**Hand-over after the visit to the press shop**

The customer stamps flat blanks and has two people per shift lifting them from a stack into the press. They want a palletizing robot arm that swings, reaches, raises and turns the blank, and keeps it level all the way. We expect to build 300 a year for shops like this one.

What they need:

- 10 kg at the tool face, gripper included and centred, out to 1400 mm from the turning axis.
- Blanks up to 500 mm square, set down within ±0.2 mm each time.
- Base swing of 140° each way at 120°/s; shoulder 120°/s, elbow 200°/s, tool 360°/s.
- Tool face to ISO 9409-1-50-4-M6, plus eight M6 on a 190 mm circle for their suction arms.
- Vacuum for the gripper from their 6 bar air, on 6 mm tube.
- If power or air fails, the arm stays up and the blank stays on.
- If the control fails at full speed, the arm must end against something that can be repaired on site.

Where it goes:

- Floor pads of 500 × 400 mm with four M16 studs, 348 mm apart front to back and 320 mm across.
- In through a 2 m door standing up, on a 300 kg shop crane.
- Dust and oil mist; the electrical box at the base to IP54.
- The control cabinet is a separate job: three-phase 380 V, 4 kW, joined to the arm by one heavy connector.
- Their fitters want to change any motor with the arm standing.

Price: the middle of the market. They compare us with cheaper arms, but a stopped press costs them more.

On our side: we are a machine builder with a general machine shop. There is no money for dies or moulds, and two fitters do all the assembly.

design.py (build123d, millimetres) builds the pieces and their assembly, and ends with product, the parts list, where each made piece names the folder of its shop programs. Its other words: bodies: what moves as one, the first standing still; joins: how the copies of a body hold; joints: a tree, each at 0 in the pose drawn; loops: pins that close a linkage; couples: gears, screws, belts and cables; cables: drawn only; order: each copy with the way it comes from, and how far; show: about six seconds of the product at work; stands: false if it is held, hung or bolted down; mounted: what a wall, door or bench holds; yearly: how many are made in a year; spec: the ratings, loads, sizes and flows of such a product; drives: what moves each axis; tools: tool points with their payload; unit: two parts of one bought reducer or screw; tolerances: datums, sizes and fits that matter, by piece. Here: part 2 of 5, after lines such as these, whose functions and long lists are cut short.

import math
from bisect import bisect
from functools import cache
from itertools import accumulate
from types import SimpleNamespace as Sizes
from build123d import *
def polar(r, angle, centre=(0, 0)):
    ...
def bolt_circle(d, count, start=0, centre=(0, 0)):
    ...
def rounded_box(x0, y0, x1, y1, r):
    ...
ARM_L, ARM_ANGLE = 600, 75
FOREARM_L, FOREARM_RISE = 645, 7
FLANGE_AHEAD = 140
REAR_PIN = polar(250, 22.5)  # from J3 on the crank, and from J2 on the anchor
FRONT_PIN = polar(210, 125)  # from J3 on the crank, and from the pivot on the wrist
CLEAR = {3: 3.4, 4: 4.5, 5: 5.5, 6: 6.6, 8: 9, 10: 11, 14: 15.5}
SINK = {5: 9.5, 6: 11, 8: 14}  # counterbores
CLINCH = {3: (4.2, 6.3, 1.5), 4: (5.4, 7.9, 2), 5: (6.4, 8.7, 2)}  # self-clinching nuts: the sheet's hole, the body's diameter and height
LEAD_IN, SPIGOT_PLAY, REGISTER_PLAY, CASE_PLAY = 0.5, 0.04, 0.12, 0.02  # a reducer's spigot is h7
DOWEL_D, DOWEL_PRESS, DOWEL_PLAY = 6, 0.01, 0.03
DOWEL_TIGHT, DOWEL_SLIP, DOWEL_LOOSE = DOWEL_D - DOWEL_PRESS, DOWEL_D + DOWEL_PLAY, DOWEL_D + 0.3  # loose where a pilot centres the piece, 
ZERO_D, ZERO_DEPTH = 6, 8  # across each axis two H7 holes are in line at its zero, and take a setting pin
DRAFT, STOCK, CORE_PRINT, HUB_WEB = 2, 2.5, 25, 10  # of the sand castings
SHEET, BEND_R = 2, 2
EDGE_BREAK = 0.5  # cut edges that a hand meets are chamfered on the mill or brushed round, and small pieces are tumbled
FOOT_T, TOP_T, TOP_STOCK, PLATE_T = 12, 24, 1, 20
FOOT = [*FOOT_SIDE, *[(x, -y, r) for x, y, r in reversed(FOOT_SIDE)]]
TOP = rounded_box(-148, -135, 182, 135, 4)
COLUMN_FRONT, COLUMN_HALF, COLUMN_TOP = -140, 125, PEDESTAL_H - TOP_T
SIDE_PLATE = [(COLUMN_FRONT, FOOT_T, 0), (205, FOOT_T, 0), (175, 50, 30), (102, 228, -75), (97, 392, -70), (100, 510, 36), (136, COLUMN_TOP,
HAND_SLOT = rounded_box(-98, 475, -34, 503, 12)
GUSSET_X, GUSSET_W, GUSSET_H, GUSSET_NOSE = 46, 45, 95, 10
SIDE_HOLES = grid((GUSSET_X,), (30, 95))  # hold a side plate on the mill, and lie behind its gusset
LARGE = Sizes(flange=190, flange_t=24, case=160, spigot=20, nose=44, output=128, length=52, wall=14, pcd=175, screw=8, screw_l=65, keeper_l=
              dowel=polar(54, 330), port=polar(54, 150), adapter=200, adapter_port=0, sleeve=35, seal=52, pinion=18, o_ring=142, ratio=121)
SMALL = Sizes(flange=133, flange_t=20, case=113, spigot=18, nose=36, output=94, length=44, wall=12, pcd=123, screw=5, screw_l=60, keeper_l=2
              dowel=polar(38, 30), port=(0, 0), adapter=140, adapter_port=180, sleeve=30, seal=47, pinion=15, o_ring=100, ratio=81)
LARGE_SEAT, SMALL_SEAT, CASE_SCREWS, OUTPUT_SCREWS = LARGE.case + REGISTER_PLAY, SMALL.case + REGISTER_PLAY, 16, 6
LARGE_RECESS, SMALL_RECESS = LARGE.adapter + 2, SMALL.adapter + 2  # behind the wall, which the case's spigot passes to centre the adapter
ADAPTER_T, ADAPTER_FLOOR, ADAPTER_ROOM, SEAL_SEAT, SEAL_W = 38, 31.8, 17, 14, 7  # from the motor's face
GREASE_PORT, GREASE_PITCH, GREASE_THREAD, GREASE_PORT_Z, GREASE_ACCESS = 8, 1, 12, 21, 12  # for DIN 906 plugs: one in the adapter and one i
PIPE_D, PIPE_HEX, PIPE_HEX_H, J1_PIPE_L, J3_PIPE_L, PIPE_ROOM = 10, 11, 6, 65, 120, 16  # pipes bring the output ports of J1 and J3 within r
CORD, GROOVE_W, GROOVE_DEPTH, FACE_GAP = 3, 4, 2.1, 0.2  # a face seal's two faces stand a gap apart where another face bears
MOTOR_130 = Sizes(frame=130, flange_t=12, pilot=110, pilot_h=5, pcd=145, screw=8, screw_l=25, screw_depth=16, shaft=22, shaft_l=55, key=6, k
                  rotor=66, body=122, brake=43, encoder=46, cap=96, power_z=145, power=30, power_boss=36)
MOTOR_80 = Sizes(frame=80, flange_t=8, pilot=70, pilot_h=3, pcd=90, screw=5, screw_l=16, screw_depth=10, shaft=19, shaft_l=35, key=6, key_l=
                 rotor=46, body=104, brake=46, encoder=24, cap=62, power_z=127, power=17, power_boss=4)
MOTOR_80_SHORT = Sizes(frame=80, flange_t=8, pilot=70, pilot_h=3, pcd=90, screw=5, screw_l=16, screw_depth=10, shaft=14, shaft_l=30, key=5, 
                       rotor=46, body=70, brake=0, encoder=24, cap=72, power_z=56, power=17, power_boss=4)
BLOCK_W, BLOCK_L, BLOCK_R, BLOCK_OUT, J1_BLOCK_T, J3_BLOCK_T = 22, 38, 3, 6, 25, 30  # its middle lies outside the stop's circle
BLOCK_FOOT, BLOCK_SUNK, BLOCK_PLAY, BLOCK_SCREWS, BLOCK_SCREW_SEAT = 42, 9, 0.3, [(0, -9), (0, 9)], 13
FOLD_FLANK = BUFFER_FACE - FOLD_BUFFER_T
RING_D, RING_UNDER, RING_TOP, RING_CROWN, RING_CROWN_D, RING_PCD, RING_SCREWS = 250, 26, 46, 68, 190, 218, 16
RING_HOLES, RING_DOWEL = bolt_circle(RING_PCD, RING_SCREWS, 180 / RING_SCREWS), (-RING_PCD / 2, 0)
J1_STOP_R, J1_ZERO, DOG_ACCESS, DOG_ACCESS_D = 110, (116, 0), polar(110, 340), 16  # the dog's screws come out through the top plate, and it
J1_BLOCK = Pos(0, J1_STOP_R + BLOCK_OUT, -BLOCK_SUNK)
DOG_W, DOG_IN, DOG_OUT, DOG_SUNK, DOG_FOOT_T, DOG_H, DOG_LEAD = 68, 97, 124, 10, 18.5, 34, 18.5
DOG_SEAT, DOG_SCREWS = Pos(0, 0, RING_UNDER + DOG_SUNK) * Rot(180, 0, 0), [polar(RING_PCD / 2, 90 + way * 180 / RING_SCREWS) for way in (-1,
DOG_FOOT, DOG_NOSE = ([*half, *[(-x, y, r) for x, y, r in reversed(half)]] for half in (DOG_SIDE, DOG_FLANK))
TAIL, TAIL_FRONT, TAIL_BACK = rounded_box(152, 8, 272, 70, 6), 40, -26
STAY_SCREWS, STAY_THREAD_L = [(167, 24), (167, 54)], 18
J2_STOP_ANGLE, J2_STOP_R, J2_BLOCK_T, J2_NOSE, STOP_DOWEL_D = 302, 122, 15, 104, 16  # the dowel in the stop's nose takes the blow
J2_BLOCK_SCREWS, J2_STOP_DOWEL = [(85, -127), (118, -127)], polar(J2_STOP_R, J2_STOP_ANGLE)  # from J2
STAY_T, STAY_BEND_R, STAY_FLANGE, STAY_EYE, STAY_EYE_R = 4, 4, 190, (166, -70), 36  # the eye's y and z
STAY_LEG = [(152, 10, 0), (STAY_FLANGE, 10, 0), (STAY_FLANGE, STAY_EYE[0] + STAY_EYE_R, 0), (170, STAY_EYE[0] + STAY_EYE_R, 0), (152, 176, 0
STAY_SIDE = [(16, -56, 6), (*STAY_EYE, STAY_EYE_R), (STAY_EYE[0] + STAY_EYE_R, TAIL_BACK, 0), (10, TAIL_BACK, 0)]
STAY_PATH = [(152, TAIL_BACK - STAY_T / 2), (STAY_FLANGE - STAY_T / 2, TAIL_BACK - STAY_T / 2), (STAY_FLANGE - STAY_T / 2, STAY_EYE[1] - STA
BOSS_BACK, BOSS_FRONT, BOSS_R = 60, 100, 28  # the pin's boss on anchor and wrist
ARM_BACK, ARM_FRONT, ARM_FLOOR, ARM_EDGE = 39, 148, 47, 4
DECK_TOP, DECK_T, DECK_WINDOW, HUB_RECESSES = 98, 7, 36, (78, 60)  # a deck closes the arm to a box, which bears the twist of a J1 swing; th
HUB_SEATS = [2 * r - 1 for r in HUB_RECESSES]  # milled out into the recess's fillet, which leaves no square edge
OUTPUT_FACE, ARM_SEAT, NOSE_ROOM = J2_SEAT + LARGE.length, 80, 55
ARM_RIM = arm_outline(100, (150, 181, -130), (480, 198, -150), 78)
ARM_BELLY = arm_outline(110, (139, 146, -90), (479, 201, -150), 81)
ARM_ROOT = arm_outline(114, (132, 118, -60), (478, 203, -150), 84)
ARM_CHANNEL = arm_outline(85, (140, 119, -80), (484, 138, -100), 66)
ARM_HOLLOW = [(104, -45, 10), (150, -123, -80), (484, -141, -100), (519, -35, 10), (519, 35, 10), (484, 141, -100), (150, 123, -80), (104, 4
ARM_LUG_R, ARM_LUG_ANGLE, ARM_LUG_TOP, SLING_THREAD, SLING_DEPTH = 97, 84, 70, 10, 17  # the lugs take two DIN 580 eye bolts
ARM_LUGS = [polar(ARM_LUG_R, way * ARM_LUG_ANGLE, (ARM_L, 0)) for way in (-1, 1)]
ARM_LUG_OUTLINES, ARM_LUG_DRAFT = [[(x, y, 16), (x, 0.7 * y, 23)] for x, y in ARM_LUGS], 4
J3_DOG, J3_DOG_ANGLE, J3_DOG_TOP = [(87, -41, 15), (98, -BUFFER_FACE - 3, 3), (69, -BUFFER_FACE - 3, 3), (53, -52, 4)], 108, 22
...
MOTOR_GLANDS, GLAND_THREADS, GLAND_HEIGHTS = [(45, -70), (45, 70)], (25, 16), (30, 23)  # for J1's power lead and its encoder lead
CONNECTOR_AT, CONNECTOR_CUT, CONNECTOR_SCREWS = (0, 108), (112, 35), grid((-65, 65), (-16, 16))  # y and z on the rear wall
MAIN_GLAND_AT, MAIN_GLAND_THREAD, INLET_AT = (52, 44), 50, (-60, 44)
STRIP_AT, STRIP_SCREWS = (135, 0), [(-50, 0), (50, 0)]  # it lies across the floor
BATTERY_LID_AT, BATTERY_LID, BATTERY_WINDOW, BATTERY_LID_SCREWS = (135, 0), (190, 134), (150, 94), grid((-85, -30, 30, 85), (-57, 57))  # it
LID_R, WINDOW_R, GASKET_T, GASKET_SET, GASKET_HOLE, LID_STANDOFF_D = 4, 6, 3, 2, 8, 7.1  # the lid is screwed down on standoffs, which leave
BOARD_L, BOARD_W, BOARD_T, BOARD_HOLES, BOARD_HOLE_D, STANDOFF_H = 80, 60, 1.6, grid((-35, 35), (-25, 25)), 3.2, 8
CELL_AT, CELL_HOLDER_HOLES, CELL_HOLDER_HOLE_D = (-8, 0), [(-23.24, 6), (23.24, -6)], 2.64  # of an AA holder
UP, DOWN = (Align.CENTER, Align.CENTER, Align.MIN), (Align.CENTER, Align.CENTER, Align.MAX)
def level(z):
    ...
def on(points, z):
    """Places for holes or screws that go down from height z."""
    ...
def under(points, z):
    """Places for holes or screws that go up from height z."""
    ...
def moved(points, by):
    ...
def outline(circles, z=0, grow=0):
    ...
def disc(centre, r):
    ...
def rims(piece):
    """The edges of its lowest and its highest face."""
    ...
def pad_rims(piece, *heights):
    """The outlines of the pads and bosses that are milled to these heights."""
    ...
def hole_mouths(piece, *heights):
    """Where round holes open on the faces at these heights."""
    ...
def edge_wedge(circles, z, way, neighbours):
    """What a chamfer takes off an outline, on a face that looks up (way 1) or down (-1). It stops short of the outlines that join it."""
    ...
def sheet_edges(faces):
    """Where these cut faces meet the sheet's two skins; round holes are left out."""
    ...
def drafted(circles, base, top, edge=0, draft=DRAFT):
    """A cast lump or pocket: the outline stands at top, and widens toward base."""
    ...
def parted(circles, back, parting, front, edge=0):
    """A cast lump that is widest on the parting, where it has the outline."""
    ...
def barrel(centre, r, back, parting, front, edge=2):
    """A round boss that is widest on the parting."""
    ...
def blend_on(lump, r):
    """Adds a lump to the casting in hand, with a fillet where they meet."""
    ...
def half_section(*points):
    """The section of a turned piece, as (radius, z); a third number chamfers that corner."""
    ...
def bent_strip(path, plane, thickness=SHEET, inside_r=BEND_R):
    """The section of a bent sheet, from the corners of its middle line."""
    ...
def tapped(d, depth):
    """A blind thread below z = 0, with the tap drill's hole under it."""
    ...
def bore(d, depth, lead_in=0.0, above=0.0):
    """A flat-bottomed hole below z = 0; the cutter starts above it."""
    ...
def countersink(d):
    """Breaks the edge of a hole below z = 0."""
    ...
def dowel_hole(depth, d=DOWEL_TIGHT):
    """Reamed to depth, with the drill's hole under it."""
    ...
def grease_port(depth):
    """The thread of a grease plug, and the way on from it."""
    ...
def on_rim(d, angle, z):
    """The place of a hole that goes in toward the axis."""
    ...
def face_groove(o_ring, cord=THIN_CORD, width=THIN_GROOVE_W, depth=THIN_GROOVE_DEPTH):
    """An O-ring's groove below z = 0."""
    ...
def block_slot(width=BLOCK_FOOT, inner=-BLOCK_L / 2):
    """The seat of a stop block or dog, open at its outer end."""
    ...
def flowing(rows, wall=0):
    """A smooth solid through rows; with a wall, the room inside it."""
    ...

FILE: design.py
@cache
def pin_seat():
    """The bore and three threads that take a rod pin."""
    with BuildPart() as holes:
        add(bore(PIN_SHANK_D, BOSS_FRONT - BOSS_BACK + 3, LEAD_IN))
        with Locations(*PIN_SCREWS):
            add(tapped(6, PIN_SCREW_DEPTH))
    return holes.part


@cache
def lower_arm_casting():
    parting = ARM_BACK - STOCK
    with BuildPart() as casting:
        loft([outline(ARM_ROOT, parting), outline(ARM_BELLY, (parting + ARM_FRONT) / 2), outline(ARM_RIM, ARM_FRONT)])
        fillet(casting.edges().group_by(Axis.Z)[-1], ARM_EDGE)
        for lug in ARM_LUG_OUTLINES:
            blend_on(drafted(lug, parting, ARM_LUG_TOP, edge=4, draft=ARM_LUG_DRAFT), 5)
        blend_on(drafted(J3_DOGS[0], parting, CHEEK_TOP, edge=2, draft=ARM_LUG_DRAFT), 3)
        for dog in J3_DOGS:
            add(drafted([(x, y, r + STOCK) for x, y, r in dog], parting, J3_DOG_TOP - STOCK, draft=1.5))
        add(drafted([(x, y, r - 1.8) for x, y, r in ARM_CHANNEL], ARM_FRONT + 1, DECK_TOP, edge=3), mode=Mode.SUBTRACT)
        for x, r in zip((0, ARM_L), HUB_RECESSES):
            add(drafted(disc((x, 0), r), DECK_TOP + 0.2, ARM_SEAT + STOCK, edge=2), mode=Mode.SUBTRACT)
        for spot in COVER_SCREWS:
            add(drafted([(*spot, 7), (spot[0], math.copysign(39, spot[1]), 7)], DECK_TOP - 1, ARM_FRONT - 0.5, draft=1.5))
        add(drafted([(*ARM_CLIP, 7), (ARM_CLIP[0], 39, 7)], DECK_TOP - 1, ARM_CLIP_SEAT, draft=1.5))
    return casting.part


@cache
def lower_arm_cores():
    """The rooms for the reducers' noses, and the hollow under the deck with its prints."""
    with BuildPart() as hollow:
        add(drafted(ARM_HOLLOW, ARM_FLOOR, DECK_TOP - DECK_T, draft=1.5))
        fillet(hollow.edges().group_by(Axis.Z)[0] + hollow.edges().group_by(Axis.Z)[-1], 5)
        for spot in ARM_DRAINS:
            add(drafted(disc(spot, DECK_WINDOW / 2 - 1), DECK_TOP - DECK_T - 1, DECK_TOP + CORE_PRINT))
        add(drafted([(*ARM_CLIP, 7), (ARM_CLIP[0], 46, 7)], DECK_TOP, ARM_CLIP_SEAT - 20, draft=3), mode=Mode.SUBTRACT)
    return [*[barrel((x, 0), drive.case / 2 + 3.7, ARM_BACK - STOCK - CORE_PRINT, ARM_BACK - STOCK, NOSE_ROOM, edge=3) for x, drive in ((0, LARGE), (ARM_L, SMALL))], hollow.part]


def arm_back_chamfer():
    """Round the milled back, its lugs and the cheek, from one blend to the next."""
    grown, slope, small_blend = lambda circles, by: [(x, y, r + by) for x, y, r in circles], math.tan(math.radians(ARM_LUG_DRAFT)), -3.5
    rear, front = (grown(lug, (ARM_LUG_TOP - ARM_BACK) * slope) for lug in ARM_LUG_OUTLINES)
    cheek = grown(J3_DOGS[0], (CHEEK_TOP - ARM_BACK) * slope)
    rounds = [(ARM_ROOT, [rear, front, *J3_DOGS]), (front, [ARM_ROOT]), (rear, [ARM_ROOT, grown(cheek, small_blend)]), (cheek, [ARM_ROOT, grown(rear, small_blend)])]
    return [edge_wedge(circles, ARM_BACK, -1, neighbours) for circles, neighbours in rounds]


def make_lower_arm():
    with BuildPart() as arm:
        add(lower_arm_casting())
        add(lower_arm_cores(), mode=Mode.SUBTRACT)
        split(bisect_by=level(ARM_BACK))
        add(arm_back_chamfer(), mode=Mode.SUBTRACT)
        for dog in J3_DOGS:
            extrude(outline(dog, ARM_BACK), amount=J3_DOG_TOP - ARM_BACK)
        chamfer(arm.edges().group_by(Axis.Z)[0], EDGE_BREAK)
        extrude(outline(rounded_box(COVER_FROM, -80, COVER_TO, 80, 0), ARM_FRONT - SHEET), amount=5, mode=Mode.SUBTRACT)
        for x, drive, seat in zip((0, ARM_L), (LARGE, SMALL), HUB_SEATS):
            with Locations(*under([(x, 0)], NOSE_ROOM)):
                add(bore(drive.output, OUTPUT_FACE - NOSE_ROOM, LEAD_IN), mode=Mode.SUBTRACT)
            with Locations((x, 0, ARM_SEAT)):
                Cylinder(seat / 2, 5, align=UP, mode=Mode.SUBTRACT)
                with Locations(*output_holes(drive)):
                    add(bore(CLEAR[drive.out_screw], 25), mode=Mode.SUBTRACT)
                with Locations(drive.dowel):
                    add(bore(DOWEL_LOOSE, 25), mode=Mode.SUBTRACT)
        with Locations((*LARGE.port, ARM_SEAT)):
            add(bore(GREASE_ACCESS, 25), mode=Mode.SUBTRACT)
        with Locations((ARM_L, 0, ARM_SEAT)):
            add(bore(STUB_PILOT, 25), mode=Mode.SUBTRACT)
        with Locations(*on(COVER_SCREWS, ARM_FRONT - SHEET)):
            add(tapped(5, 12), mode=Mode.SUBTRACT)
        with Locations((*ARM_CLIP, ARM_CLIP_SEAT)):
            add(tapped(5, 12), mode=Mode.SUBTRACT)
        with Locations(*under(SECTOR_SCREWS, ARM_BACK)):
            add(tapped(8, 16), mode=Mode.SUBTRACT)
        with Locations(*under(SECTOR_DOWELS, ARM_BACK)):
            add(dowel_hole(DOWELS["Sector dowel"][1] - SECTOR_T, SECTOR_DOWEL_D - DOWEL_PRESS), mode=Mode.SUBTRACT)
        with Locations(*under([J3_ZERO], ARM_BACK)):
            add(bore(ZERO_D, ARM_FLOOR - ARM_BACK + 4), mode=Mode.SUBTRACT)
        with Locations((*J3_ZERO, DECK_TOP)):
            add(bore(J3_ZERO_ACCESS, J3_ZERO_ACCESS_L, EDGE_BREAK), mode=Mode.SUBTRACT)
        with Locations(*on(ARM_LUGS, ARM_LUG_TOP)):
            add(tapped(SLING_THREAD, SLING_DEPTH), mode=Mode.SUBTRACT)
            add(countersink(SLING_THREAD), mode=Mode.SUBTRACT)
        with Locations(*under(ARM_DRAINS, ARM_BACK)):
            Hole(CLEAR[8] / 2)
            add(countersink(CLEAR[8]), mode=Mode.SUBTRACT)
    return arm.part


@cache
def pivot_bore():
    """The seat of both bearings, bored straight through, with a groove for the circlip behind each cup."""
    r = PIVOT_BORE / 2
    grooves = [spot for z in CIRCLIP_GROOVES for spot in ((r, z), (CIRCLIP_D / 2, z), (CIRCLIP_D / 2, z + CIRCLIP_GROOVE), (r, z + CIRCLIP_GROOVE))]
    with BuildPart() as seats:
        revolve(half_section((0, 0), (r + LEAD_IN, 0), (r, LEAD_IN), *grooves, (r, PIVOT_L - LEAD_IN), (r + LEAD_IN, PIVOT_L), (0, PIVOT_L)), Axis.Z)
    return seats.part


def hub_recesses(centre, back, parting, front, r=13.5):
    """A hub is cast hollow from both ends, with a web on the parting."""
    return [drafted(disc(centre, r), face + way * (STOCK + 1), parting + way * HUB_WEB / 2, edge=3, draft=4) for face, way in ((back, -1), (front, 1))]


SADDLE_PAD = Pos(*SADDLE_AT) * Rot(0, 0, SADDLE_TILT)
SADDLE_SEAT = SADDLE_PAD * Pos(0, 0, CRANK_MID) * Rot(-90, 0, 0)


@cache
def bell_crank_casting():
    back, front = CRANK_MID - CRANK_HALF, CRANK_MID + CRANK_HALF
    with BuildPart() as casting:
        add(parted(CRANK, back, CRANK_MID, front))
        for window in CRANK_WINDOWS:
            add(drafted(window, back - 1, CRANK_MID, draft=4), mode=Mode.SUBTRACT)
            add(drafted(window, front + 1, CRANK_MID, draft=4), mode=Mode.SUBTRACT)
        fillet(casting.edges().group_by(Axis.Z)[0] + casting.edges().group_by(Axis.Z)[-1], 3)
        blend_on(barrel((0, 0), CRANK_HUB_R + 1, CRANK_HUB_BACK - STOCK, CRANK_MID, CRANK_FRONT + STOCK), 4)
        add(hub_recesses((0, 0), CRANK_HUB_BACK, CRANK_MID, CRANK_FRONT), mode=Mode.SUBTRACT)
        for pin in (FRONT_PIN, REAR_PIN):
            blend_on(barrel(pin, CRANK_BOSS_R + 1, CRANK_BOSS_BACK - STOCK, CRANK_MID, CRANK_FRONT + STOCK), 4)
        with Locations(SADDLE_PAD):
            add(parted(rounded_box(-SADDLE_L / 2 - 2, -10, SADDLE_L / 2 + 2, STOCK, 3), CRANK_MID - SADDLE_W / 2 - 0.5, CRANK_MID, CRANK_MID + SADDLE_W / 2 + 0.5))
    return casting.part


def make_bell_crank():
    with BuildPart() as crank:
        add(bell_crank_casting())
        split(bisect_by=level(CRANK_FRONT), keep=Keep.BOTTOM)
        split(bisect_by=level(CRANK_HUB_BACK))
        with Locations((0, 0, CRANK_HUB_BACK)):
            add(pivot_bore(), mode=Mode.SUBTRACT)
        with Locations(*under([FRONT_PIN, REAR_PIN], CRANK_BOSS_BACK)):
            Cylinder(CRANK_BOSS_R + 2, 5, align=UP, mode=Mode.SUBTRACT)
        with Locations(*on([FRONT_PIN, REAR_PIN], CRANK_FRONT - PIN_SUNK)):
            Cylinder(PIN_FLANGE_D / 2 + 1, PIN_SUNK, align=UP, mode=Mode.SUBTRACT)
            add(pin_seat(), mode=Mode.SUBTRACT)
        chamfer([edge for edge in crank.edges().filter_by(GeomType.CIRCLE) if edge.radius > PIN_FLANGE_D / 2 and round(edge.arc_center.Z, 2) in (CRANK_HUB_BACK, CRANK_BOSS_BACK, CRANK_FRONT)], EDGE_BREAK)
        with Locations(*on(CAP_SCREWS, CRANK_FRONT)):
            add(tapped(4, CAP_SCREW_DEPTH), mode=Mode.SUBTRACT)
        with Locations(SADDLE_SEAT):
            Box(SADDLE_L + 10, SADDLE_W + 4, 5, align=UP, mode=Mode.SUBTRACT)
            chamfer(crank.edges(Select.LAST).filter_by(GeomType.LINE), EDGE_BREAK)
            with Locations(*SADDLE_SCREWS):
                add(tapped(5, SADDLE_THREAD_L), mode=Mode.SUBTRACT)
        with Locations(*on(CRANK_TIE_HOLES, CRANK_FRONT)):
            Hole(2.5)
        chamfer(hole_mouths(crank, CRANK_MID - CRANK_HALF, CRANK_MID + CRANK_HALF), EDGE_BREAK)
    return crank.part


BOX_FLOOR = Pos(BOX_REAR, BOX_RISE) * Rot(0, 0, BOX_TILT) * Rot(-90, 0, 0)  # the valve box in the forearm's frame
J3_PAD_AT, J3_PAD_BACK = Rot(0, 0, J3_STOP_ANGLE - 90), FOREARM_PARTING - 10
J3_BLOCK = J3_PAD_AT * Pos(0, ARM_LUG_R + BLOCK_OUT, J3_SEAT - BLOCK_SUNK)
FOREARM_ZERO, LIMIT_HOLE = polar(J3_ZERO_R, J3_ZERO_ANGLE + ARM_ANGLE + FOREARM_RISE), (LIMIT_R - FOREARM_L, 0)
CUP_ACCESS = on_rim(2 * ELBOW_R + 4, 0, J3_SEAT - SMALL.wall - ADAPTER_T + GREASE_PORT_Z)  # to the adapter's grease plug


def hatch_outline(x, y, size, r):
    return rounded_box(x - size[0] / 2, y - size[1] / 2, x + size[0] / 2, y + size[1] / 2, r)


@cache
def forearm_casting():
    with BuildPart() as casting:
        add(flowing(FOREARM_ROWS))
        blend_on(barrel((0, 0), ELBOW_R + 1, ELBOW_BACK, FOREARM_PARTING + 0.5, J3_SEAT + STOCK, edge=3), 3)
        blend_on(barrel((-FOREARM_L, 0), TIP_R, TIP_FRONT - PIVOT_L - STOCK, FOREARM_PARTING + 0.5, TIP_FRONT + STOCK), 3)
        with Locations(J3_PAD_AT):
            blend_on(parted(J3_PAD, J3_PAD_BACK, FOREARM_PARTING + 0.5, J3_SEAT + STOCK - 0.5, edge=1.5), 3)
        for x, y, z in HATCHES:
            blend_on(drafted(hatch_outline(x, y, (HATCH_L, HATCH_W), 8), z + 16, z - STOCK, draft=5), 2)
        with Locations(BOX_FLOOR * Rot(90, 0, 0)):
            for x in BOX_PADS_X:
                blend_on(parted(rounded_box(x - 13, -24, x + 13, STOCK, 3), -26, FOREARM_PARTING + 0.5, 14), 3)
        add(hub_recesses((-FOREARM_L, 0), TIP_FRONT - PIVOT_L, FOREARM_PARTING, TIP_FRONT), mode=Mode.SUBTRACT)
        add(drafted(disc((0, 0), SMALL.case / 2 - STOCK - 1), J3_SEAT + STOCK + 1, J3_SEAT - SMALL.wall - STOCK + HUB_WEB, edge=3), mode=Mode.SUBTRACT)
    return casting.part


@cache
def forearm_core():
    """The hollow, the motor's cup and the hatches; the last two reach out as prints."""
    x0, x1, half, z0, z1 = CABLE_WINDOW
    with BuildPart() as core:
        add(flowing(FOREARM_ROWS[1:-1], FOREARM_WALL))
        add(drafted(disc((0, 0), ELBOW_CUP_R - 1), ELBOW_BACK - 30, J3_SEAT - SMALL.wall - STOCK, edge=1, draft=1.5))
        with BuildSketch(Plane.YZ.offset(x0)):
            with Locations((0, (z0 + z1) / 2 + 2)):
                RectangleRounded(2 * half, z1 - z0 - 4, 8)
        extrude(amount=x1 - x0)
        for x, y, z in HATCHES:
            add(drafted(hatch_outline(x, y, HATCH_WINDOW, 12), z + 18, z - 28))
    return core.part


def make_forearm():
    tip = [(-FOREARM_L, 0)]
    with BuildPart() as forearm:
        add(forearm_casting())
        add(forearm_core(), mode=Mode.SUBTRACT)
        with Locations((0, 0, J3_SEAT)):
            Cylinder(ARM_LUG_R + 18, 5, align=UP, mode=Mode.SUBTRACT)
            add(bore(SMALL_SEAT, SMALL.wall + 5, LEAD_IN), mode=Mode.SUBTRACT)
            with Locations(*case_holes(SMALL)):
                add(bore(CLEAR[SMALL.screw], SMALL.wall + 5), mode=Mode.SUBTRACT)
        with Locations((0, 0, J3_SEAT - SMALL.wall)):
            add(bore(SMALL_RECESS, 5), mode=Mode.SUBTRACT)
        extrude(J3_PAD_AT * outline(J3_PAD, J3_SEAT, 1), amount=5, mode=Mode.SUBTRACT)
        chamfer(pad_rims(forearm, J3_SEAT), EDGE_BREAK)
        with Locations(J3_BLOCK):
            add(block_slot(), mode=Mode.SUBTRACT)
            with Locations(*BLOCK_SCREWS):
                add(bore(8, 28), mode=Mode.SUBTRACT)
        chamfer(hole_mouths(forearm, J3_PAD_BACK), EDGE_BREAK)
        with Locations((*FOREARM_ZERO, J3_SEAT)):
            add(dowel_hole(ZERO_DEPTH, ZERO_D), mode=Mode.SUBTRACT)
        with Locations(CUP_ACCESS):
            add(bore(PIPE_ROOM, 16), mode=Mode.SUBTRACT)
        with Locations((*LIMIT_HOLE, TIP_FRONT)):
            Hole(LIMIT_THREAD / 2)
            add(bore(CLEAR[LIMIT_THREAD], PIVOT_L - LIMIT_THREAD_L), mode=Mode.SUBTRACT)
        with Locations(OUTLET):  # holds the casting on the mill, and lies under a cover
            Hole(CLEAR[6] / 2)
        with Locations(*on(tip, TIP_FRONT), *under(tip, TIP_FRONT - PIVOT_L)):
            Cylinder(TIP_R + 1, 5, align=UP, mode=Mode.SUBTRACT)
        chamfer(forearm.edges(Select.LAST).filter_by(GeomType.CIRCLE).filter_by(lambda edge: edge.length > math.pi * TIP_R), EDGE_BREAK)
        with Locations(*under(tip, TIP_FRONT)):
            add(pivot_bore(), mode=Mode.SUBTRACT)
        for x, y, z in HATCHES:
            extrude(outline(hatch_outline(x, y, (HATCH_L, HATCH_W), 8), z, 1), amount=-5, mode=Mode.SUBTRACT)
            with Locations(*under(moved(HATCH_SCREWS, (x, y)), z)):
                add(bore(4, 17), mode=Mode.SUBTRACT)
        chamfer(pad_rims(forearm, *(z for _, _, z in HATCHES)), EDGE_BREAK)
        for spot, seat, d in ((GROMMET, GROMMET_SEAT, GROMMET_D), (OUTLET, OUTLET_SEAT, BULKHEAD_THREAD)):
            with Locations((*spot, seat)):
                Cylinder(d / 2 + 4, 8, align=UP, mode=Mode.SUBTRACT)
                add(bore(d, 12), mode=Mode.SUBTRACT)
        with Locations(BOX_FLOOR):
            with Locations(*[(x, 6) for x in BOX_PADS_X]):
                Box(30, 50, 6, align=UP, mode=Mode.SUBTRACT)
            chamfer(forearm.edges(Select.LAST).filter_by(GeomType.HYPERBOLA), EDGE_BREAK)
            with Locations(*BOX_SCREWS):
                add(tapped(5, 10), mode=Mode.SUBTRACT)
    return forearm.part

@cache
def wrist_bracket_casting():
    back = BRACKET_BACK - STOCK
    with BuildPart() as casting:
        add(drafted(BRACKET, BRACKET_BACK + 1, BRACKET_FRONT, edge=5))
        add(drafted(BRACKET_WINDOW, BRACKET_FRONT + 1, BRACKET_BACK, draft=4), mode=Mode.SUBTRACT)
        add(drafted(rounded_box(BRACKET_SEAT[0] + 3, CASE_UNDER + 2, BRACKET_SEAT[1] - 3, CASE_TOP - 3, 5), BRACKET_BACK + 2, back))
        add(barrel((0, 0), TIP_R, BRACKET_BOSS_BACK - STOCK, BRACKET_BACK + 1, BRACKET_BOSS_FRONT + STOCK))
        blend_on(barrel(FRONT_PIN, BOSS_R + 1, BOSS_BACK - STOCK, BRACKET_BACK + 2, BOSS_FRONT + STOCK), 3)
    return casting.part


def land_relief():
    """Runs round the boss's rim, and leaves the land that the limit switch faces."""
    first, last = LAND_RELIEF
    with BuildSketch(level(BRACKET_BOSS_BACK)) as sketch:
        with BuildLine():
            path = CenterArc((0, 0), LAND_RELIEF_R, first, last - first)
        SlotArc(path, LAND_RELIEF_W)
    return sketch.sketch


def make_wrist_bracket():
    with BuildPart() as bracket:
        add(wrist_bracket_casting())
        extrude(outline(rounded_box(BRACKET_SEAT[0], CASE_UNDER - 2, BRACKET_SEAT[1], BRACKET_SEAT[2], 0), BRACKET_BACK), amount=-5, mode=Mode.SUBTRACT)
        with Locations(*on([(0, 0)], BRACKET_BOSS_FRONT), *under([(0, 0)], BRACKET_BOSS_BACK)):
            Cylinder(TIP_R + 1, 5, align=UP, mode=Mode.SUBTRACT)
        with Locations((0, 0, BRACKET_BOSS_FRONT)):
            add(bore(PIVOT_BORE, BRACKET_BOSS_FRONT - WRIST_HEAD_SEAT, LEAD_IN), mode=Mode.SUBTRACT)
        with Locations(*on(CAP_SCREWS, BRACKET_BOSS_FRONT)):
            add(tapped(4, CAP_SCREW_DEPTH), mode=Mode.SUBTRACT)
        with Locations((0, 0, WRIST_HEAD_SEAT)):
            add(bore(PIVOT_SHAFT, WRIST_HEAD_SEAT - BRACKET_BOSS_BACK, LEAD_IN), mode=Mode.SUBTRACT)
        with Locations((*WRIST_DOWEL, WRIST_HEAD_SEAT)):
            add(dowel_hole(20 - WRIST_HEAD_T), mode=Mode.SUBTRACT)
        with Locations(*on([FRONT_PIN], BOSS_FRONT), *under([FRONT_PIN], BOSS_BACK)):
            Cylinder(BOSS_R + 2, 5, align=UP, mode=Mode.SUBTRACT)
        with Locations(*under([FRONT_PIN], BOSS_BACK)):
            add(pin_seat(), mode=Mode.SUBTRACT)
        with Locations(*under(BRACKET_SCREWS, BRACKET_BACK)):
            add(tapped(6, 11.5), mode=Mode.SUBTRACT)
        with Locations(*under(BRACKET_DOWELS, BRACKET_BACK)):
            add(dowel_hole(10, DOWEL_SLIP), mode=Mode.SUBTRACT)
        extrude(land_relief(), amount=LAND_RELIEF_DEPTH, dir=(0, 0, 1), mode=Mode.SUBTRACT)
        with Locations(*BRACKET_HOLES):
            Hole(4 / 2)
    return bracket.part


def case_holes(drive):
    return bolt_circle(drive.pcd, CASE_SCREWS, 180 / CASE_SCREWS)


def keeper_holes(drive):
    """Four of the case's screws hold it to the wall by themselves, so that it stays when the adapter is off."""
    return case_holes(drive)[1::4]


def adapter_holes(drive):
    return [hole for hole in case_holes(drive) if hole not in keeper_holes(drive)]


def output_holes(drive):
    return bolt_circle(drive.out_pcd, OUTPUT_SCREWS)


def motor_holes(motor):
    return bolt_circle(motor.pcd, 4, 45)


# ======== Plate and sheet


def make_foot_plate():
    with BuildPart() as plate:
        extrude(outline(FOOT), amount=FOOT_T)
        chamfer(rims(plate), EDGE_BREAK)
        with Locations(*JUNCTION_FEET, EARTH_SCREW):
            Hole(3)
    return plate.part


def make_side_plate():
    with BuildPart() as plate:
        extrude(outline(SIDE_PLATE), amount=PLATE_T)
        extrude(outline(HAND_SLOT), amount=PLATE_T, mode=Mode.SUBTRACT)
        chamfer(rims(plate), EDGE_BREAK)
        with Locations(*SIDE_HOLES):
            Hole(CLEAR[6] / 2)
    return plate.part


def make_front_plate():
    with BuildPart() as plate:
        Box(COLUMN_TOP - FOOT_T, 2 * (COLUMN_HALF - PLATE_T), PLATE_T, align=(Align.MIN, Align.CENTER, Align.MIN))
        fillet(plate.edges().filter_by(Axis.X), EDGE_BREAK)
    return plate.part


def make_gusset():
    with BuildPart() as gusset:
        with BuildSketch():
            Polygon((0, 0), (GUSSET_W, 0), (GUSSET_W, GUSSET_NOSE), (GUSSET_NOSE, GUSSET_H), (0, GUSSET_H), align=None)
        extrude(amount=FOOT_T)
    return gusset.part


def make_top_plate():
    with BuildPart() as plate:
        extrude(outline(TOP), amount=-TOP_T)
        chamfer(rims(plate), EDGE_BREAK)
        add(bore(LARGE_SEAT, TOP_T, LEAD_IN), mode=Mode.SUBTRACT)
        with Locations(*case_holes(LARGE)):
            Hole(CLEAR[LARGE.screw] / 2)
        with Locations((0, 0, -LARGE.wall)):
            add(bore(LARGE_RECESS, TOP_T), mode=Mode.SUBTRACT)
        with Locations(J1_BLOCK):
            add(block_slot(), mode=Mode.SUBTRACT)
            with Locations(*BLOCK_SCREWS):
                Hole(8 / 2)
        for spot, d in ((J1_ZERO, ZERO_D), (DOG_ACCESS, DOG_ACCESS_D)):
            with Locations(spot):
                Hole(d / 2)
    return plate.part


def keyed_block(height, flank=BLOCK_W / 2):
    with BuildPart() as block:
        Box(BLOCK_FOOT, BLOCK_L, BLOCK_SUNK, align=UP)
        fillet(block.edges().filter_by(Axis.Z), BLOCK_R)
        with Locations((-flank, 0)):
            Box(flank + BLOCK_W / 2, BLOCK_L, height, align=(Align.MIN, Align.CENTER, Align.MIN))
        with Locations(*on(BLOCK_SCREWS, height)):
            CounterBoreHole(CLEAR[8] / 2, SINK[8] / 2, height - BLOCK_SCREW_SEAT)
    return block.part


def make_stop_block():
    return keyed_block(J1_BLOCK_T)


def make_elbow_stop():
    return keyed_block(J3_BLOCK_T, FOLD_FLANK)


def make_stop_dog():
    with BuildPart() as dog:
        extrude(outline(DOG_FOOT), amount=DOG_FOOT_T)
        with Locations(*on(DOG_SCREWS, DOG_FOOT_T)):
            CounterBoreHole(CLEAR[8] / 2, SINK[8] / 2, DOG_FOOT_T - DOG_SUNK)
        extrude(outline(DOG_NOSE), amount=DOG_H)
    return dog.part


def make_shoulder_stop():
    """Its nose is as wide as a stop block and lies in the path of the sector's dogs."""
    nose = lambda r, side: (*polar(side * (BLOCK_W / 2 - 2), J2_STOP_ANGLE + 90, polar(r, J2_STOP_ANGLE)), 2)
    with BuildPart() as block:
        extrude(outline([nose(J2_NOSE + 2, -1), nose(160, -1), (130, -139, 3), (130, -114, 3), (*polar(BLOCK_W / 2 + 4, J2_STOP_ANGLE + 90, polar(136, J2_STOP_ANGLE)), -4), nose(J2_NOSE + 2, 1)]), amount=J2_BLOCK_T)
        with Locations(*on(J2_BLOCK_SCREWS, J2_BLOCK_T)):
            CounterBoreHole(CLEAR[8] / 2, SINK[8] / 2, 8)
        with Locations(J2_STOP_DOWEL):
            Hole((STOP_DOWEL_D + DOWEL_PLAY) / 2)
    return block.part


def make_stop_sector():
    with BuildPart() as sector:
        with BuildSketch(Plane.XZ.rotated((0, 0, SECTOR_FROM))):
            with Locations((SECTOR_IN, -SECTOR_DOG_H)):
                Rectangle(SECTOR_OUT - SECTOR_IN, SECTOR_DOG_H + SECTOR_T, align=Align.MIN)
        revolve(axis=Axis.Z, revolution_arc=SECTOR_TO - SECTOR_FROM)
        fillet(sector.edges().filter_by(Axis.Z), SECTOR_CORNER)
        extrude(outline(SECTOR_WAY), amount=-SECTOR_DOG_H, mode=Mode.SUBTRACT)
        with Locations(*under(SECTOR_SCREWS, 0)):
            CounterBoreHole(CLEAR[8] / 2, SINK[8] / 2, SECTOR_SINK)
        for spots, d in ((SECTOR_DOWELS, SECTOR_DOWEL_D + DOWEL_PLAY), ([J2_ZERO], ZERO_D)):
            with Locations(*spots):
                Hole(d / 2)
    return sector.part


def make_shoulder_plate():
    with BuildPart() as plate:
        with BuildSketch():
            Rectangle(BRIDGE_W, SHOULDER_PLATE_D)
            Circle(SHOULDER_PLATE_D / 2, mode=Mode.INTERSECT)
            Circle(SHOULDER_PLATE_HUB / 2)
        extrude(amount=SHOULDER_PLATE_T)
        with Locations(*output_holes(LARGE)):
            Hole(CLEAR[LARGE.out_screw] / 2)
        with Locations(LARGE.port):
            Hole(GREASE_ACCESS / 2)
        with Locations(*BRIDGE_SCREWS):
            Hole(2.5)
    return plate.part


def make_conduit_bridge():
    with BuildPart() as bridge:
        extrude(bent_strip(BRIDGE_PATH, Plane.YZ), amount=BRIDGE_W / 2, both=True)
        with Locations(*BRIDGE_SCREWS):
            Hole(CLEAR[5] / 2)
        with Locations(BRIDGE_CLIP):
            Hole(CLINCH[5][0] / 2)
    return bridge.part


STAY_SEAT = Pos(STAY_FLANGE, *STAY_EYE) * Rot(0, 90, 0)


def make_conduit_stay():
    with BuildPart() as stay:
        extrude(bent_strip(STAY_PATH, Plane.XZ, STAY_T, STAY_BEND_R), amount=-STAY_EYE[0] - STAY_EYE_R)
        extrude(outline(STAY_LEG), amount=STAY_EYE[1] - STAY_EYE_R, mode=Mode.INTERSECT)
        extrude(Plane.YZ * outline(STAY_SIDE), amount=STAY_FLANGE, mode=Mode.INTERSECT)
        with Locations(*on(STAY_SCREWS, TAIL_BACK)):
            add(bore(CLEAR[8], STAY_T), mode=Mode.SUBTRACT)
        with Locations(STAY_SEAT):
            add(bore(MAIN_GLAND_THREAD + 0.4, STAY_T), mode=Mode.SUBTRACT)
    return stay.part


def make_arm_cover():
    with BuildPart() as cover:
        with BuildSketch():
            add(outline(ARM_RIM, grow=-1))
            add(outline(rounded_box(COVER_FROM + 0.5, -80, COVER_TO - 0.5, 80, 0)), mode=Mode.INTERSECT)
            for notch in COVER_NOTCHES:
                add(outline(notch), mode=Mode.SUBTRACT)
        extrude(amount=SHEET)
        fillet(rims(cover), EDGE_BREAK)
        with Locations(*COVER_SCREWS):
            Hole(CLEAR[5] / 2)
    return cover.part


def make_forearm_cover():
    with BuildPart() as cover:
        extrude(outline(hatch_outline(0, 0, (HATCH_L, HATCH_W), 8)), amount=HATCH_T)
        Hole(FITTING_THREAD / 2)
        with Locations(*HATCH_SCREWS):
            Hole(CLEAR[4] / 2)
    return cover.part


def hood_section(inside, top):
    """The middle line of a cover that reaches down both sides of its tray."""
    y = inside + SHEET / 2
    return [(-y, 0), (-y, top + SHEET / 2), (y, top + SHEET / 2), (y, 0)]


VALVE_HOOD_PATH, JUNCTION_COVER_PATH = hood_section(BOX_HALF + HOOD_PLAY, BOX_H), hood_section(JUNCTION_HALF + WELD_GAP, JUNCTION_H)
BOX_REAR_WALL = Rot(0, 90, 0) * Rot(0, 0, 90)  # x and y of a wall are the box's y and z
JUNCTION_REAR_WALL = Pos(JUNCTION_L, 0) * BOX_REAR_WALL
AIR_SEATS = {name: Pos(*unit.at, SHEET) * Rot(0, 0, unit.turn) for name, unit in AIR.items()}
AIR_UNIT_NUTS = [tuple((seat * Pos(*spot)).position)[:2] for seat in AIR_SEATS.values() for spot in AIR_UNIT_SCREWS]
DRIVER_HOLES, DRIVER_HOLE_D = BOX_SCREWS[2:], 10  # in the lip over the front screws
BATTERY_SEAT, STRIP_SEAT = Pos(*BATTERY_LID_AT, JUNCTION_H + SHEET) * Rot(0, 0, 90), Pos(*STRIP_AT, SHEET) * Rot(0, 0, 90)


def valve_tray_sheet():
    """The lips are narrower than the walls, and clear the hood's bends."""
    (x0, z0), (x1, z1) = VALVE_TRAY_PATH[1:3]
    with BuildPart() as tray:
        extrude(bent_strip(VALVE_TRAY_PATH, Plane.XZ), amount=BOX_HALF - BEND_R, both=True)
        extrude(bent_strip([(x0 + (x1 - x0) / 8, z0 + (z1 - z0) / 8), *VALVE_TRAY_PATH[2:-2], (-1, BOX_H - 6)], Plane.XZ), amount=BOX_HALF, both=True)
        for spots, z, d in ((BOX_SCREWS, SHEET, CLEAR[5]), (AIR_UNIT_NUTS + moved(BOARD_HOLES, IO_BOARD_AT), SHEET, CLINCH[3][0]), (HOOD_SCREWS, BOX_H, CLINCH[4][0]), (DRIVER_HOLES, BOX_H, DRIVER_HOLE_D)):
            with Locations(*on(spots, z)):
                add(bore(d, SHEET), mode=Mode.SUBTRACT)
        with Locations(BOX_REAR_WALL * Pos(0, BOX_GLAND_Z)):
            add(bore(BOX_GLAND_THREAD + 0.4, SHEET), mode=Mode.SUBTRACT)
    return tray.part


def make_valve_tray():
    with BuildPart() as tray:
        add(valve_tray_sheet())
        fillet(sheet_edges(tray.faces().filter_by(Axis.Y)), EDGE_BREAK)
    return tray.part


def valve_hood_sheet():
    top = BOX_H - BEND_R - EDGE_BREAK
    with BuildPart() as hood:
        extrude(bent_strip(VALVE_HOOD_PATH, Plane.YZ), amount=-BOX_L - 1)
        with BuildSketch(Plane.XZ):  # the sides follow the tray's sloping front
            Polygon((-BOX_L - 1, BOX_H - BOX_SLOPE[1]), (-BOX_L + BOX_SLOPE[0] - 3, top), (-BOX_L + BOX_SLOPE[0] - 3, BOX_H + 5), (-BOX_L - 1, BOX_H + 5), align=None)
        extrude(amount=2 * BOX_HALF, both=True, mode=Mode.SUBTRACT)
        with BuildSketch(Plane.XZ):  # vents beside the valve's coils
            with Locations(*[(x, HOOD_VENT_Z) for x in HOOD_VENTS_X]):
                SlotOverall(*HOOD_VENT)
        extrude(amount=2 * BOX_HALF, mode=Mode.SUBTRACT)
        with BuildSketch(Plane.XZ):  # notches for the silencer and the filter's bowl
            for unit in (AIR["Vacuum ejector"], AIR["Vacuum filter"]):
                with Locations((unit.at[0], 0)):
                    RectangleRounded(unit.end[1] + 2, 2 * (SHEET + unit.end[2] + 1), 1)
        extrude(amount=-2 * BOX_HALF, mode=Mode.SUBTRACT)
        with Locations(*HOOD_SCREWS):
            Hole(CLEAR[4] / 2)
        with Locations(LAMP):
            Hole(LAMP_THREAD / 2 + 0.15)
    return hood.part


def make_valve_hood():
    with BuildPart() as hood:
        add(valve_hood_sheet())
        fillet(sheet_edges(face for face in hood.faces() if any(math.isclose(edge.length, SHEET) for edge in face.edges())), EDGE_BREAK)
    return hood.part


def make_junction_tray():
    with BuildPart() as tray:
        extrude(bent_strip(JUNCTION_TRAY_PATH, Plane.XZ), amount=JUNCTION_HALF, both=True)
        fillet(tray.edges().filter_by(Axis.X).group_by(Axis.Z)[-1], BEND_R)  # the corners fill the cover's bends
        with Locations(*on([*JUNCTION_FEET, EARTH_SCREW], SHEET)):
            add(bore(CLEAR[6], SHEET), mode=Mode.SUBTRACT)
        with Locations(STRIP_SEAT):
            with Locations(*STRIP_SCREWS):
                add(bore(CLINCH[3][0], SHEET), mode=Mode.SUBTRACT)
        with Locations(JUNCTION_REAR_WALL):
            for spots, d in (([MAIN_GLAND_AT], MAIN_GLAND_THREAD + 0.4), ([INLET_AT], BULKHEAD_THREAD + 0.4), (moved(CONNECTOR_SCREWS, CONNECTOR_AT), CLINCH[4][0])):
                with Locations(*spots):
                    add(bore(d, SHEET), mode=Mode.SUBTRACT)
        with BuildSketch(Plane(JUNCTION_REAR_WALL)):  # cut-out for a size 24B bulkhead housing
            with Locations(CONNECTOR_AT):
                RectangleRounded(*CONNECTOR_CUT, 2)
        extrude(amount=-SHEET, mode=Mode.SUBTRACT)
    return tray.part


def make_junction_cover():
    with BuildPart() as cover:
        extrude(bent_strip(JUNCTION_COVER_PATH, Plane.YZ), amount=JUNCTION_L)
        for spot, d in zip(MOTOR_GLANDS, GLAND_THREADS):
            with Locations(spot):
                Hole(d / 2 + 0.2)
        with BuildSketch(Plane(BATTERY_SEAT)):
            RectangleRounded(*BATTERY_WINDOW, WINDOW_R)
            with Locations(*BATTERY_LID_SCREWS):
                Circle(LID_STANDOFF_D / 2)
        extrude(amount=-SHEET, mode=Mode.SUBTRACT)
    return cover.part


def make_lid_gasket():
    """Closed-cell EPDM foam, self-adhesive on the cover's side."""
    with BuildPart() as gasket:
        with BuildSketch():
            RectangleRounded(*BATTERY_LID, LID_R)
            RectangleRounded(*BATTERY_WINDOW, WINDOW_R, mode=Mode.SUBTRACT)
            with Locations(*BATTERY_LID_SCREWS):
                Circle(GASKET_HOLE / 2, mode=Mode.SUBTRACT)
        extrude(amount=GASKET_T)
    return gasket.part


def make_battery_lid():
    """Opens the box for wiring, and carries the battery board, so that the cell is changed with every lead plugged in."""
    with BuildPart() as lid:
        extrude(outline(hatch_outline(0, 0, BATTERY_LID, LID_R)), amount=SHEET)
        with Locations(*BATTERY_LID_SCREWS):
            Hole(CLEAR[4] / 2)
        with Locations(*BOARD_HOLES):
            Hole(CLINCH[3][0] / 2)
    return lid.part


def make_valve_board():
    with BuildPart() as board:
        Box(BOARD_L, BOARD_W, BOARD_T, align=UP)
        with Locations(*BOARD_HOLES):
            Hole(BOARD_HOLE_D / 2)
    return board.part


def make_battery_board():
    with BuildPart() as board:
        add(make_valve_board())
        with Locations(*moved(CELL_HOLDER_HOLES, CELL_AT)):
            Hole(CELL_HOLDER_HOLE_D / 2)
    return board.part


# ======== Turned and milled pieces


def adapter_section(drive, motor):
    """From the motor's face: its pilot, the seal's seat, which opens toward the motor, the grease room, and the H7 register on the reducer's spigot."""
    throat, register = drive.sleeve / 2 + 3, drive.case / 2
    return [(motor.pilot / 2, 0, LEAD_IN), (drive.adapter / 2, 0, 1), (drive.adapter / 2, ADAPTER_T, 1), (register, ADAPTER_T, LEAD_IN), (register, ADAPTER_FLOOR), (drive.output / 2, ADAPTER_FLOOR, LEAD_IN),
            (drive.output / 2, ADAPTER_ROOM), (throat, ADAPTER_ROOM), (throat, SEAL_SEAT), (drive.seal / 2, SEAL_SEAT), (drive.seal / 2, motor.pilot_h + 1, LEAD_IN), (motor.pilot / 2, motor.pilot_h + 1)]


def motor_adapter(drive, motor):
    with BuildPart() as adapter:
        revolve(half_section(*adapter_section(drive, motor)), Axis.Z)
        with Locations((0, 0, ADAPTER_FLOOR)):
            add(face_groove(drive.o_ring, CORD, GROOVE_W, GROOVE_DEPTH), mode=Mode.SUBTRACT)
        with Locations(*under(adapter_holes(drive), 0)):
            CounterBoreHole(CLEAR[drive.screw] / 2, SINK[drive.screw] / 2, case_screw_sunk(drive))
        with Locations(*keeper_holes(drive)):
            Hole(drive.keeper_room / 2)
        with Locations(*under(motor_holes(motor), 0)):
            add(tapped(motor.screw, motor.screw_depth), mode=Mode.SUBTRACT)
        with Locations(adapter_port(drive)):
            add(grease_port(grease_way(drive)), mode=Mode.SUBTRACT)
    return adapter.part


def case_screw_sunk(drive):
    return drive.screw + 1


def adapter_port(drive):
    """In the rim, toward the robot's rear."""
    return on_rim(drive.adapter, drive.adapter_port, GREASE_PORT_Z)


def grease_way(drive):
    return 2 + (drive.adapter - drive.output) / 2


def make_large_motor_adapter():
    return motor_adapter(LARGE, MOTOR_130)


def make_small_motor_adapter():
    return motor_adapter(SMALL, MOTOR_80)


RING_SECTION = [(LARGE.case / 2 + 2, RING_UNDER, 1), (RING_D / 2, RING_UNDER, 1), (RING_D / 2, RING_TOP, 1), ((RING_CROWN_D - REGISTER_PLAY) / 2, RING_TOP), ((RING_CROWN_D - REGISTER_PLAY) / 2, RING_CROWN, 1),
                (20, RING_CROWN), (20, LARGE.length), (LARGE.output / 2, LARGE.length), (LARGE.output / 2, LARGE.nose + 2, LEAD_IN), (LARGE.case / 2 + 2, LARGE.nose + 2)]


def make_base_ring():
    with BuildPart() as ring:
        revolve(half_section(*RING_SECTION), Axis.Z)
        with Locations(*output_holes(LARGE)):
            Hole(CLEAR[LARGE.out_screw] / 2)
        with Locations(*RING_HOLES):
            Hole(CLEAR[8] / 2)
        with Locations(DOG_SEAT):
            add(block_slot(DOG_W, DOG_IN), mode=Mode.SUBTRACT)
        for spot, d in ((LARGE.dowel, DOWEL_LOOSE), (LARGE.port, PIPE_ROOM), (RING_DOWEL, DOWEL_TIGHT), (J1_ZERO, ZERO_D)):
            with Locations(spot):
                Hole(d / 2)
    return ring.part


def journal(shoulder, stock):
    """The end of a pivot shaft in its hub's frame: the bearings' seat, ground h6, a relief, and the M25 x 1.5 thread of the lock nut."""
    r = PIVOT_SHAFT / 2
    return [(r + stock, shoulder), (r + stock, NUT_SEAT - NUT_RELIEF), (r - RELIEF_DEPTH, NUT_SEAT - NUT_RELIEF), (r - RELIEF_DEPTH, NUT_SEAT), (r, NUT_SEAT), (r, PIVOT_END, RELIEF_DEPTH)]


STUB_FOOT, STUB_SHOULDER, WRIST_HEAD = ARM_SEAT - CRANK_HUB_BACK, FIRST_BEARING - SLEEVE_L, TIP_FRONT - WRIST_HEAD_SEAT
WRIST_SHAFT_HOLE = (WRIST_DOWEL[0], -WRIST_DOWEL[1])


def crank_shaft_section(stock=0.0):
    """Hollow, for the J3 reducer's grease pipe."""
    pilot, flange_top = (STUB_PILOT - SPIGOT_PLAY) / 2, STUB_FOOT + STUB_FLANGE_T
    return [(GREASE_ACCESS / 2, STUB_FOOT - STUB_PILOT_L), (pilot, STUB_FOOT - STUB_PILOT_L, LEAD_IN), (pilot, STUB_FOOT), (STUB_FLANGE_D / 2, STUB_FOOT, LEAD_IN), (STUB_FLANGE_D / 2, flange_top, 1),
            (STUB_NECK / 2, flange_top, 2), (STUB_NECK / 2, STUB_SHOULDER, LEAD_IN), *journal(STUB_SHOULDER, stock), (GREASE_ACCESS / 2, PIVOT_END)]


def wrist_shaft_section(stock=0.0):
    return [(0, WRIST_HEAD - WRIST_HEAD_T), (WRIST_HEAD_D / 2, WRIST_HEAD - WRIST_HEAD_T, LEAD_IN), (WRIST_HEAD_D / 2, WRIST_HEAD, LEAD_IN), *journal(WRIST_HEAD, stock), (0, PIVOT_END)]


def make_crank_shaft():
    with BuildPart() as shaft:
        revolve(half_section(*crank_shaft_section()), Axis.Z)
        with Locations(*output_holes(SMALL)):
            Hole(CLEAR[SMALL.out_screw] / 2)
    return shaft.part


def make_wrist_shaft():
    with BuildPart() as shaft:
        revolve(half_section(*wrist_shaft_section()), Axis.Z)
        with Locations(WRIST_SHAFT_HOLE):
            Hole(DOWEL_LOOSE / 2)
    return shaft.part


def ring_section(inside, outside, length, edge=0.3):
    return [(inside / 2, 0, edge), (outside / 2, 0, edge), (outside / 2, length, edge), (inside / 2, length, edge)]


def turned(points):
    with BuildPart() as piece:
        revolve(half_section(*points), Axis.Z)
    return piece.part


SLEEVE_SECTION = ring_section(SLEEVE_BORE, SLEEVE_D, SLEEVE_L, LEAD_IN)
SPACER_SECTION = ring_section(PIVOT_SHAFT + 0.2, SLEEVE_D, SPACER_L)
CAP_SECTION = [(0, 0), (CAP_RECESS / 2, 0), (CAP_RECESS / 2, -CAP_SPIGOT), ((PIVOT_BORE - SPIGOT_PLAY) / 2, -CAP_SPIGOT, LEAD_IN), ((PIVOT_BORE - SPIGOT_PLAY) / 2, 0), (CAP_D / 2, 0), (CAP_D / 2, CAP_T, 1), (0, CAP_T)]
PIN_SECTION = [(0, PIN_END), ((PIN_D - 0.03) / 2, PIN_END, 1), ((PIN_D - 0.03) / 2, -PIN_SHOULDER), ((PIN_SHANK_D - 0.03) / 2, -PIN_SHOULDER, 0.3), ((PIN_SHANK_D - 0.03) / 2, 0),
               (PIN_FLANGE_D / 2, 0), (PIN_FLANGE_D / 2, PIN_FLANGE_T, LEAD_IN), (0, PIN_FLANGE_T)]


def make_seal_sleeve():
    return turned(SLEEVE_SECTION)


def make_bearing_spacer():
    return turned(SPACER_SECTION)


def make_pivot_cap():
    with BuildPart() as cap:
        revolve(half_section(*CAP_SECTION), Axis.Z)
        with Locations(*on(CAP_SCREWS, CAP_T)):
            CounterSinkHole(CLEAR[4] / 2, CAP_SINK / 2, counter_sink_angle=90)
    return cap.part


def make_rod_pin():
    with BuildPart() as pin:
        revolve(half_section(*PIN_SECTION), Axis.Z)
        with Locations(*on(PIN_SCREWS, PIN_FLANGE_T)):
            CounterBoreHole(CLEAR[6] / 2, SINK[6] / 2, PIN_SINK)
        with Locations(*under([(0, 0)], PIN_END)):
            add(tapped(10, PIN_THREAD_L), mode=Mode.SUBTRACT)
        with Locations((0, 0, PIN_FLANGE_T)):
            add(bore(PIN_CENTRE_D, PIN_CENTRE_D), mode=Mode.SUBTRACT)
    return pin.part

STUD_RUN_OUT = ROD_SHORT + ROD_THREAD_L  # along z from the ball's centre
STUD_SHOULDER = STUD_RUN_OUT + ROD_RELIEF
TUBE_END = STUD_SHOULDER + STUD_COLLAR
STUD_SECTION = [(STUD_VENT / 2, ROD_SHORT), (ROD_THREAD / 2, ROD_SHORT, RELIEF_DEPTH), (ROD_THREAD / 2, STUD_RUN_OUT), (ROD_THREAD / 2 - RELIEF_DEPTH, STUD_RUN_OUT), (ROD_THREAD / 2 - RELIEF_DEPTH, STUD_SHOULDER),
                (ROD_D / 2, STUD_SHOULDER, 1), (ROD_D / 2, TUBE_END), (STUD_SPIGOT_D / 2, TUBE_END), (STUD_SPIGOT_D / 2, TUBE_END + STUD_SPIGOT, 1), (STUD_VENT / 2, TUBE_END + STUD_SPIGOT)]


def make_right_hand_stud():
    return turned(STUD_SECTION)


def make_left_hand_stud():
    return turned(STUD_SECTION)


def rod_tube(centres):
    with BuildPart() as tube:
        with BuildSketch(level(TUBE_END)):
            Circle(ROD_D / 2)
            Circle(ROD_D / 2 - ROD_WALL, mode=Mode.SUBTRACT)
        extrude(amount=centres - 2 * TUBE_END)
    return tube.part


def make_rear_rod():
    return rod_tube(ARM_L)


def make_upper_rod():
    return rod_tube(FOREARM_L)


CASE_SIDE = Rot(90, 0, 0) * Pos(FLANGE_AHEAD, 0)  # the wrist bracket's frame, seen from the gear case
MOTOR_FLOOR = CASE_TOP - MOTOR_80_SHORT.pilot_h - FACE_GAP
FILLER, FILLER_WAY = on_rim(2 * CASE_R, 90, FILLER_Z), CASE_R - GEAR_ROOM_D / 2 + 2
DRAIN, DRAIN_WAY = on_rim(HOUSING_D, 90, DRAIN_Z), (HOUSING_D - CUP_ROOM_D) / 2 + 2


def make_gear_case():
    with BuildPart() as case:
        extrude(outline(GEAR_CASE, CASE_UNDER), amount=CASE_TOP - CASE_UNDER)
        with Locations(*under([(0, 0)], CASE_UNDER)):
            add(bore(GEAR_ROOM_D, GEAR_ROOM_TOP - CASE_UNDER, LEAD_IN), mode=Mode.SUBTRACT)
            add(face_groove(HOUSING_O_RING), mode=Mode.SUBTRACT)
        with Locations(*under([J4_ZERO], CASE_UNDER)):
            add(dowel_hole(ZERO_DEPTH, ZERO_D), mode=Mode.SUBTRACT)
        with Locations(FILLER):
            add(grease_port(FILLER_WAY), mode=Mode.SUBTRACT)
        with Locations((MOTOR_OFFSET, 0, MOTOR_FLOOR)):
            add(face_groove(MOTOR_O_RING, depth=THIN_GROOVE_DEPTH - FACE_GAP), mode=Mode.SUBTRACT)
        with Locations(*under([(0, 0)], GEAR_ROOM_TOP)):
            add(bore(UPPER_BEARING[1], UPPER_BEARING[2] + 0.2, 0.3), mode=Mode.SUBTRACT)
            add(bore(UPPER_BEARING[1] - 3, UPPER_BEARING[2] + 1.5), mode=Mode.SUBTRACT)
        with Locations(*under(ROLLER_OUTER_HOLES, CASE_UNDER)):
            add(tapped(5, 13), mode=Mode.SUBTRACT)
        with Locations((MOTOR_OFFSET, 0, CASE_TOP)):
            add(bore(MOTOR_80_SHORT.pilot, CASE_TOP - MOTOR_FLOOR, LEAD_IN), mode=Mode.SUBTRACT)
            add(bore(PINION_ROOM_D, CASE_TOP - PINION_ROOM_FLOOR), mode=Mode.SUBTRACT)
            with Locations(*motor_holes(MOTOR_80_SHORT)):
                add(tapped(5, MOTOR_80_SHORT.screw_depth), mode=Mode.SUBTRACT)
        with Locations(*[CASE_SIDE * spot for spot in on(BRACKET_SCREWS, BRACKET_BACK)]):
            add(bore(CLEAR[6], EAR_T + 1), mode=Mode.SUBTRACT)
        with Locations(*[CASE_SIDE * spot for spot in on(BRACKET_DOWELS, BRACKET_BACK)]):
            add(dowel_hole(10), mode=Mode.SUBTRACT)
    return case.part


ROLLER_TOP, HOUSING_END, SEAL_RING_UNDER = HOUSING_UNDER + ROLLER_W, HOUSING_UNDER - HOUSING_SKIRT, HOUSING_UNDER - SEAL_RING_T
HOUSING_SECTION = [(ROLLER_D / 2, HOUSING_END, LEAD_IN), (HOUSING_D / 2, HOUSING_END, LEAD_IN), (HOUSING_D / 2, CASE_UNDER, LEAD_IN), ((GEAR_ROOM_D - SPIGOT_PLAY) / 2, CASE_UNDER),
                   ((GEAR_ROOM_D - SPIGOT_PLAY) / 2, CASE_UNDER + HOUSING_COLLAR, LEAD_IN), (SPLINE_D / 2, CASE_UNDER + HOUSING_COLLAR, LEAD_IN), (SPLINE_D / 2, CASE_UNDER), (CUP_ROOM_D / 2, CASE_UNDER),
                   (CUP_ROOM_D / 2, ROLLER_TOP + 1.5), (ROLLER_PITCH / 2 + 2.5, ROLLER_TOP + 1.5), (ROLLER_PITCH / 2 + 2.5, ROLLER_TOP), (ROLLER_D / 2, ROLLER_TOP)]


def make_flange_housing():
    with BuildPart() as housing:
        revolve(half_section(*HOUSING_SECTION), Axis.Z)
        with Locations(*ROLLER_OUTER_HOLES):
            Hole(CLEAR[5] / 2)
        with Locations(*on(SPLINE_HOLES, CASE_UNDER)):
            add(tapped(4, 12), mode=Mode.SUBTRACT)
        with Locations(*under([(0, 0)], ROLLER_TOP)):
            add(face_groove(HOUSING_O_RING), mode=Mode.SUBTRACT)
        with Locations(DRAIN):
            add(grease_port(DRAIN_WAY), mode=Mode.SUBTRACT)
    return housing.part


SEAL_RING_SECTION = [(HUB_SEAL_D / 2, SEAL_RING_UNDER, LEAD_IN), ((ROLLER_D - SEAL_RING_PLAY) / 2, SEAL_RING_UNDER, 1), ((ROLLER_D - SEAL_RING_PLAY) / 2, HOUSING_UNDER, 0.3), (SEAL_RING_BORE / 2, HOUSING_UNDER),
                     (SEAL_RING_BORE / 2, SEAL_RING_UNDER + HUB_SEAL_W), (HUB_SEAL_D / 2, SEAL_RING_UNDER + HUB_SEAL_W)]


def make_seal_ring():
    """Centred by the housing's skirt, it clamps the roller bearing and carries the lip seal of the hub."""
    with BuildPart() as ring:
        revolve(half_section(*SEAL_RING_SECTION), Axis.Z)
        with Locations(*ROLLER_OUTER_HOLES):
            Hole(CLEAR[5] / 2)
        with Locations((0, 0, HOUSING_UNDER)):
            add(face_groove(SEAL_RING_O_RING), mode=Mode.SUBTRACT)
    return ring.part


HUB_NOSE = LOWER_BEARING_Z + LOWER_BEARING[2]
HUB_SECTION = [(0, DISC_TOP - HUB_SPIGOT), ((TOOL_PILOT - SPIGOT_PLAY) / 2, DISC_TOP - HUB_SPIGOT, 0.3), ((TOOL_PILOT - SPIGOT_PLAY) / 2, DISC_TOP), (HUB_D / 2, DISC_TOP, 1),
               (HUB_D / 2, HOUSING_UNDER, LEAD_IN), ((ROLLER_BORE - 0.02) / 2, HOUSING_UNDER),
               ((ROLLER_BORE - 0.02) / 2, CUP_FLOOR, LEAD_IN), ((CUP_BORE - 0.02) / 2, CUP_FLOOR), ((CUP_BORE - 0.02) / 2, HUB_NOSE, 0.3), (LOWER_BEARING[1] / 2, HUB_NOSE, 0.3),
               (LOWER_BEARING[1] / 2, LOWER_BEARING_Z), (LOWER_BEARING[1] / 2 - 1.5, LOWER_BEARING_Z), (LOWER_BEARING[1] / 2 - 1.5, LOWER_BEARING_Z - 2), (0, LOWER_BEARING_Z - 2)]
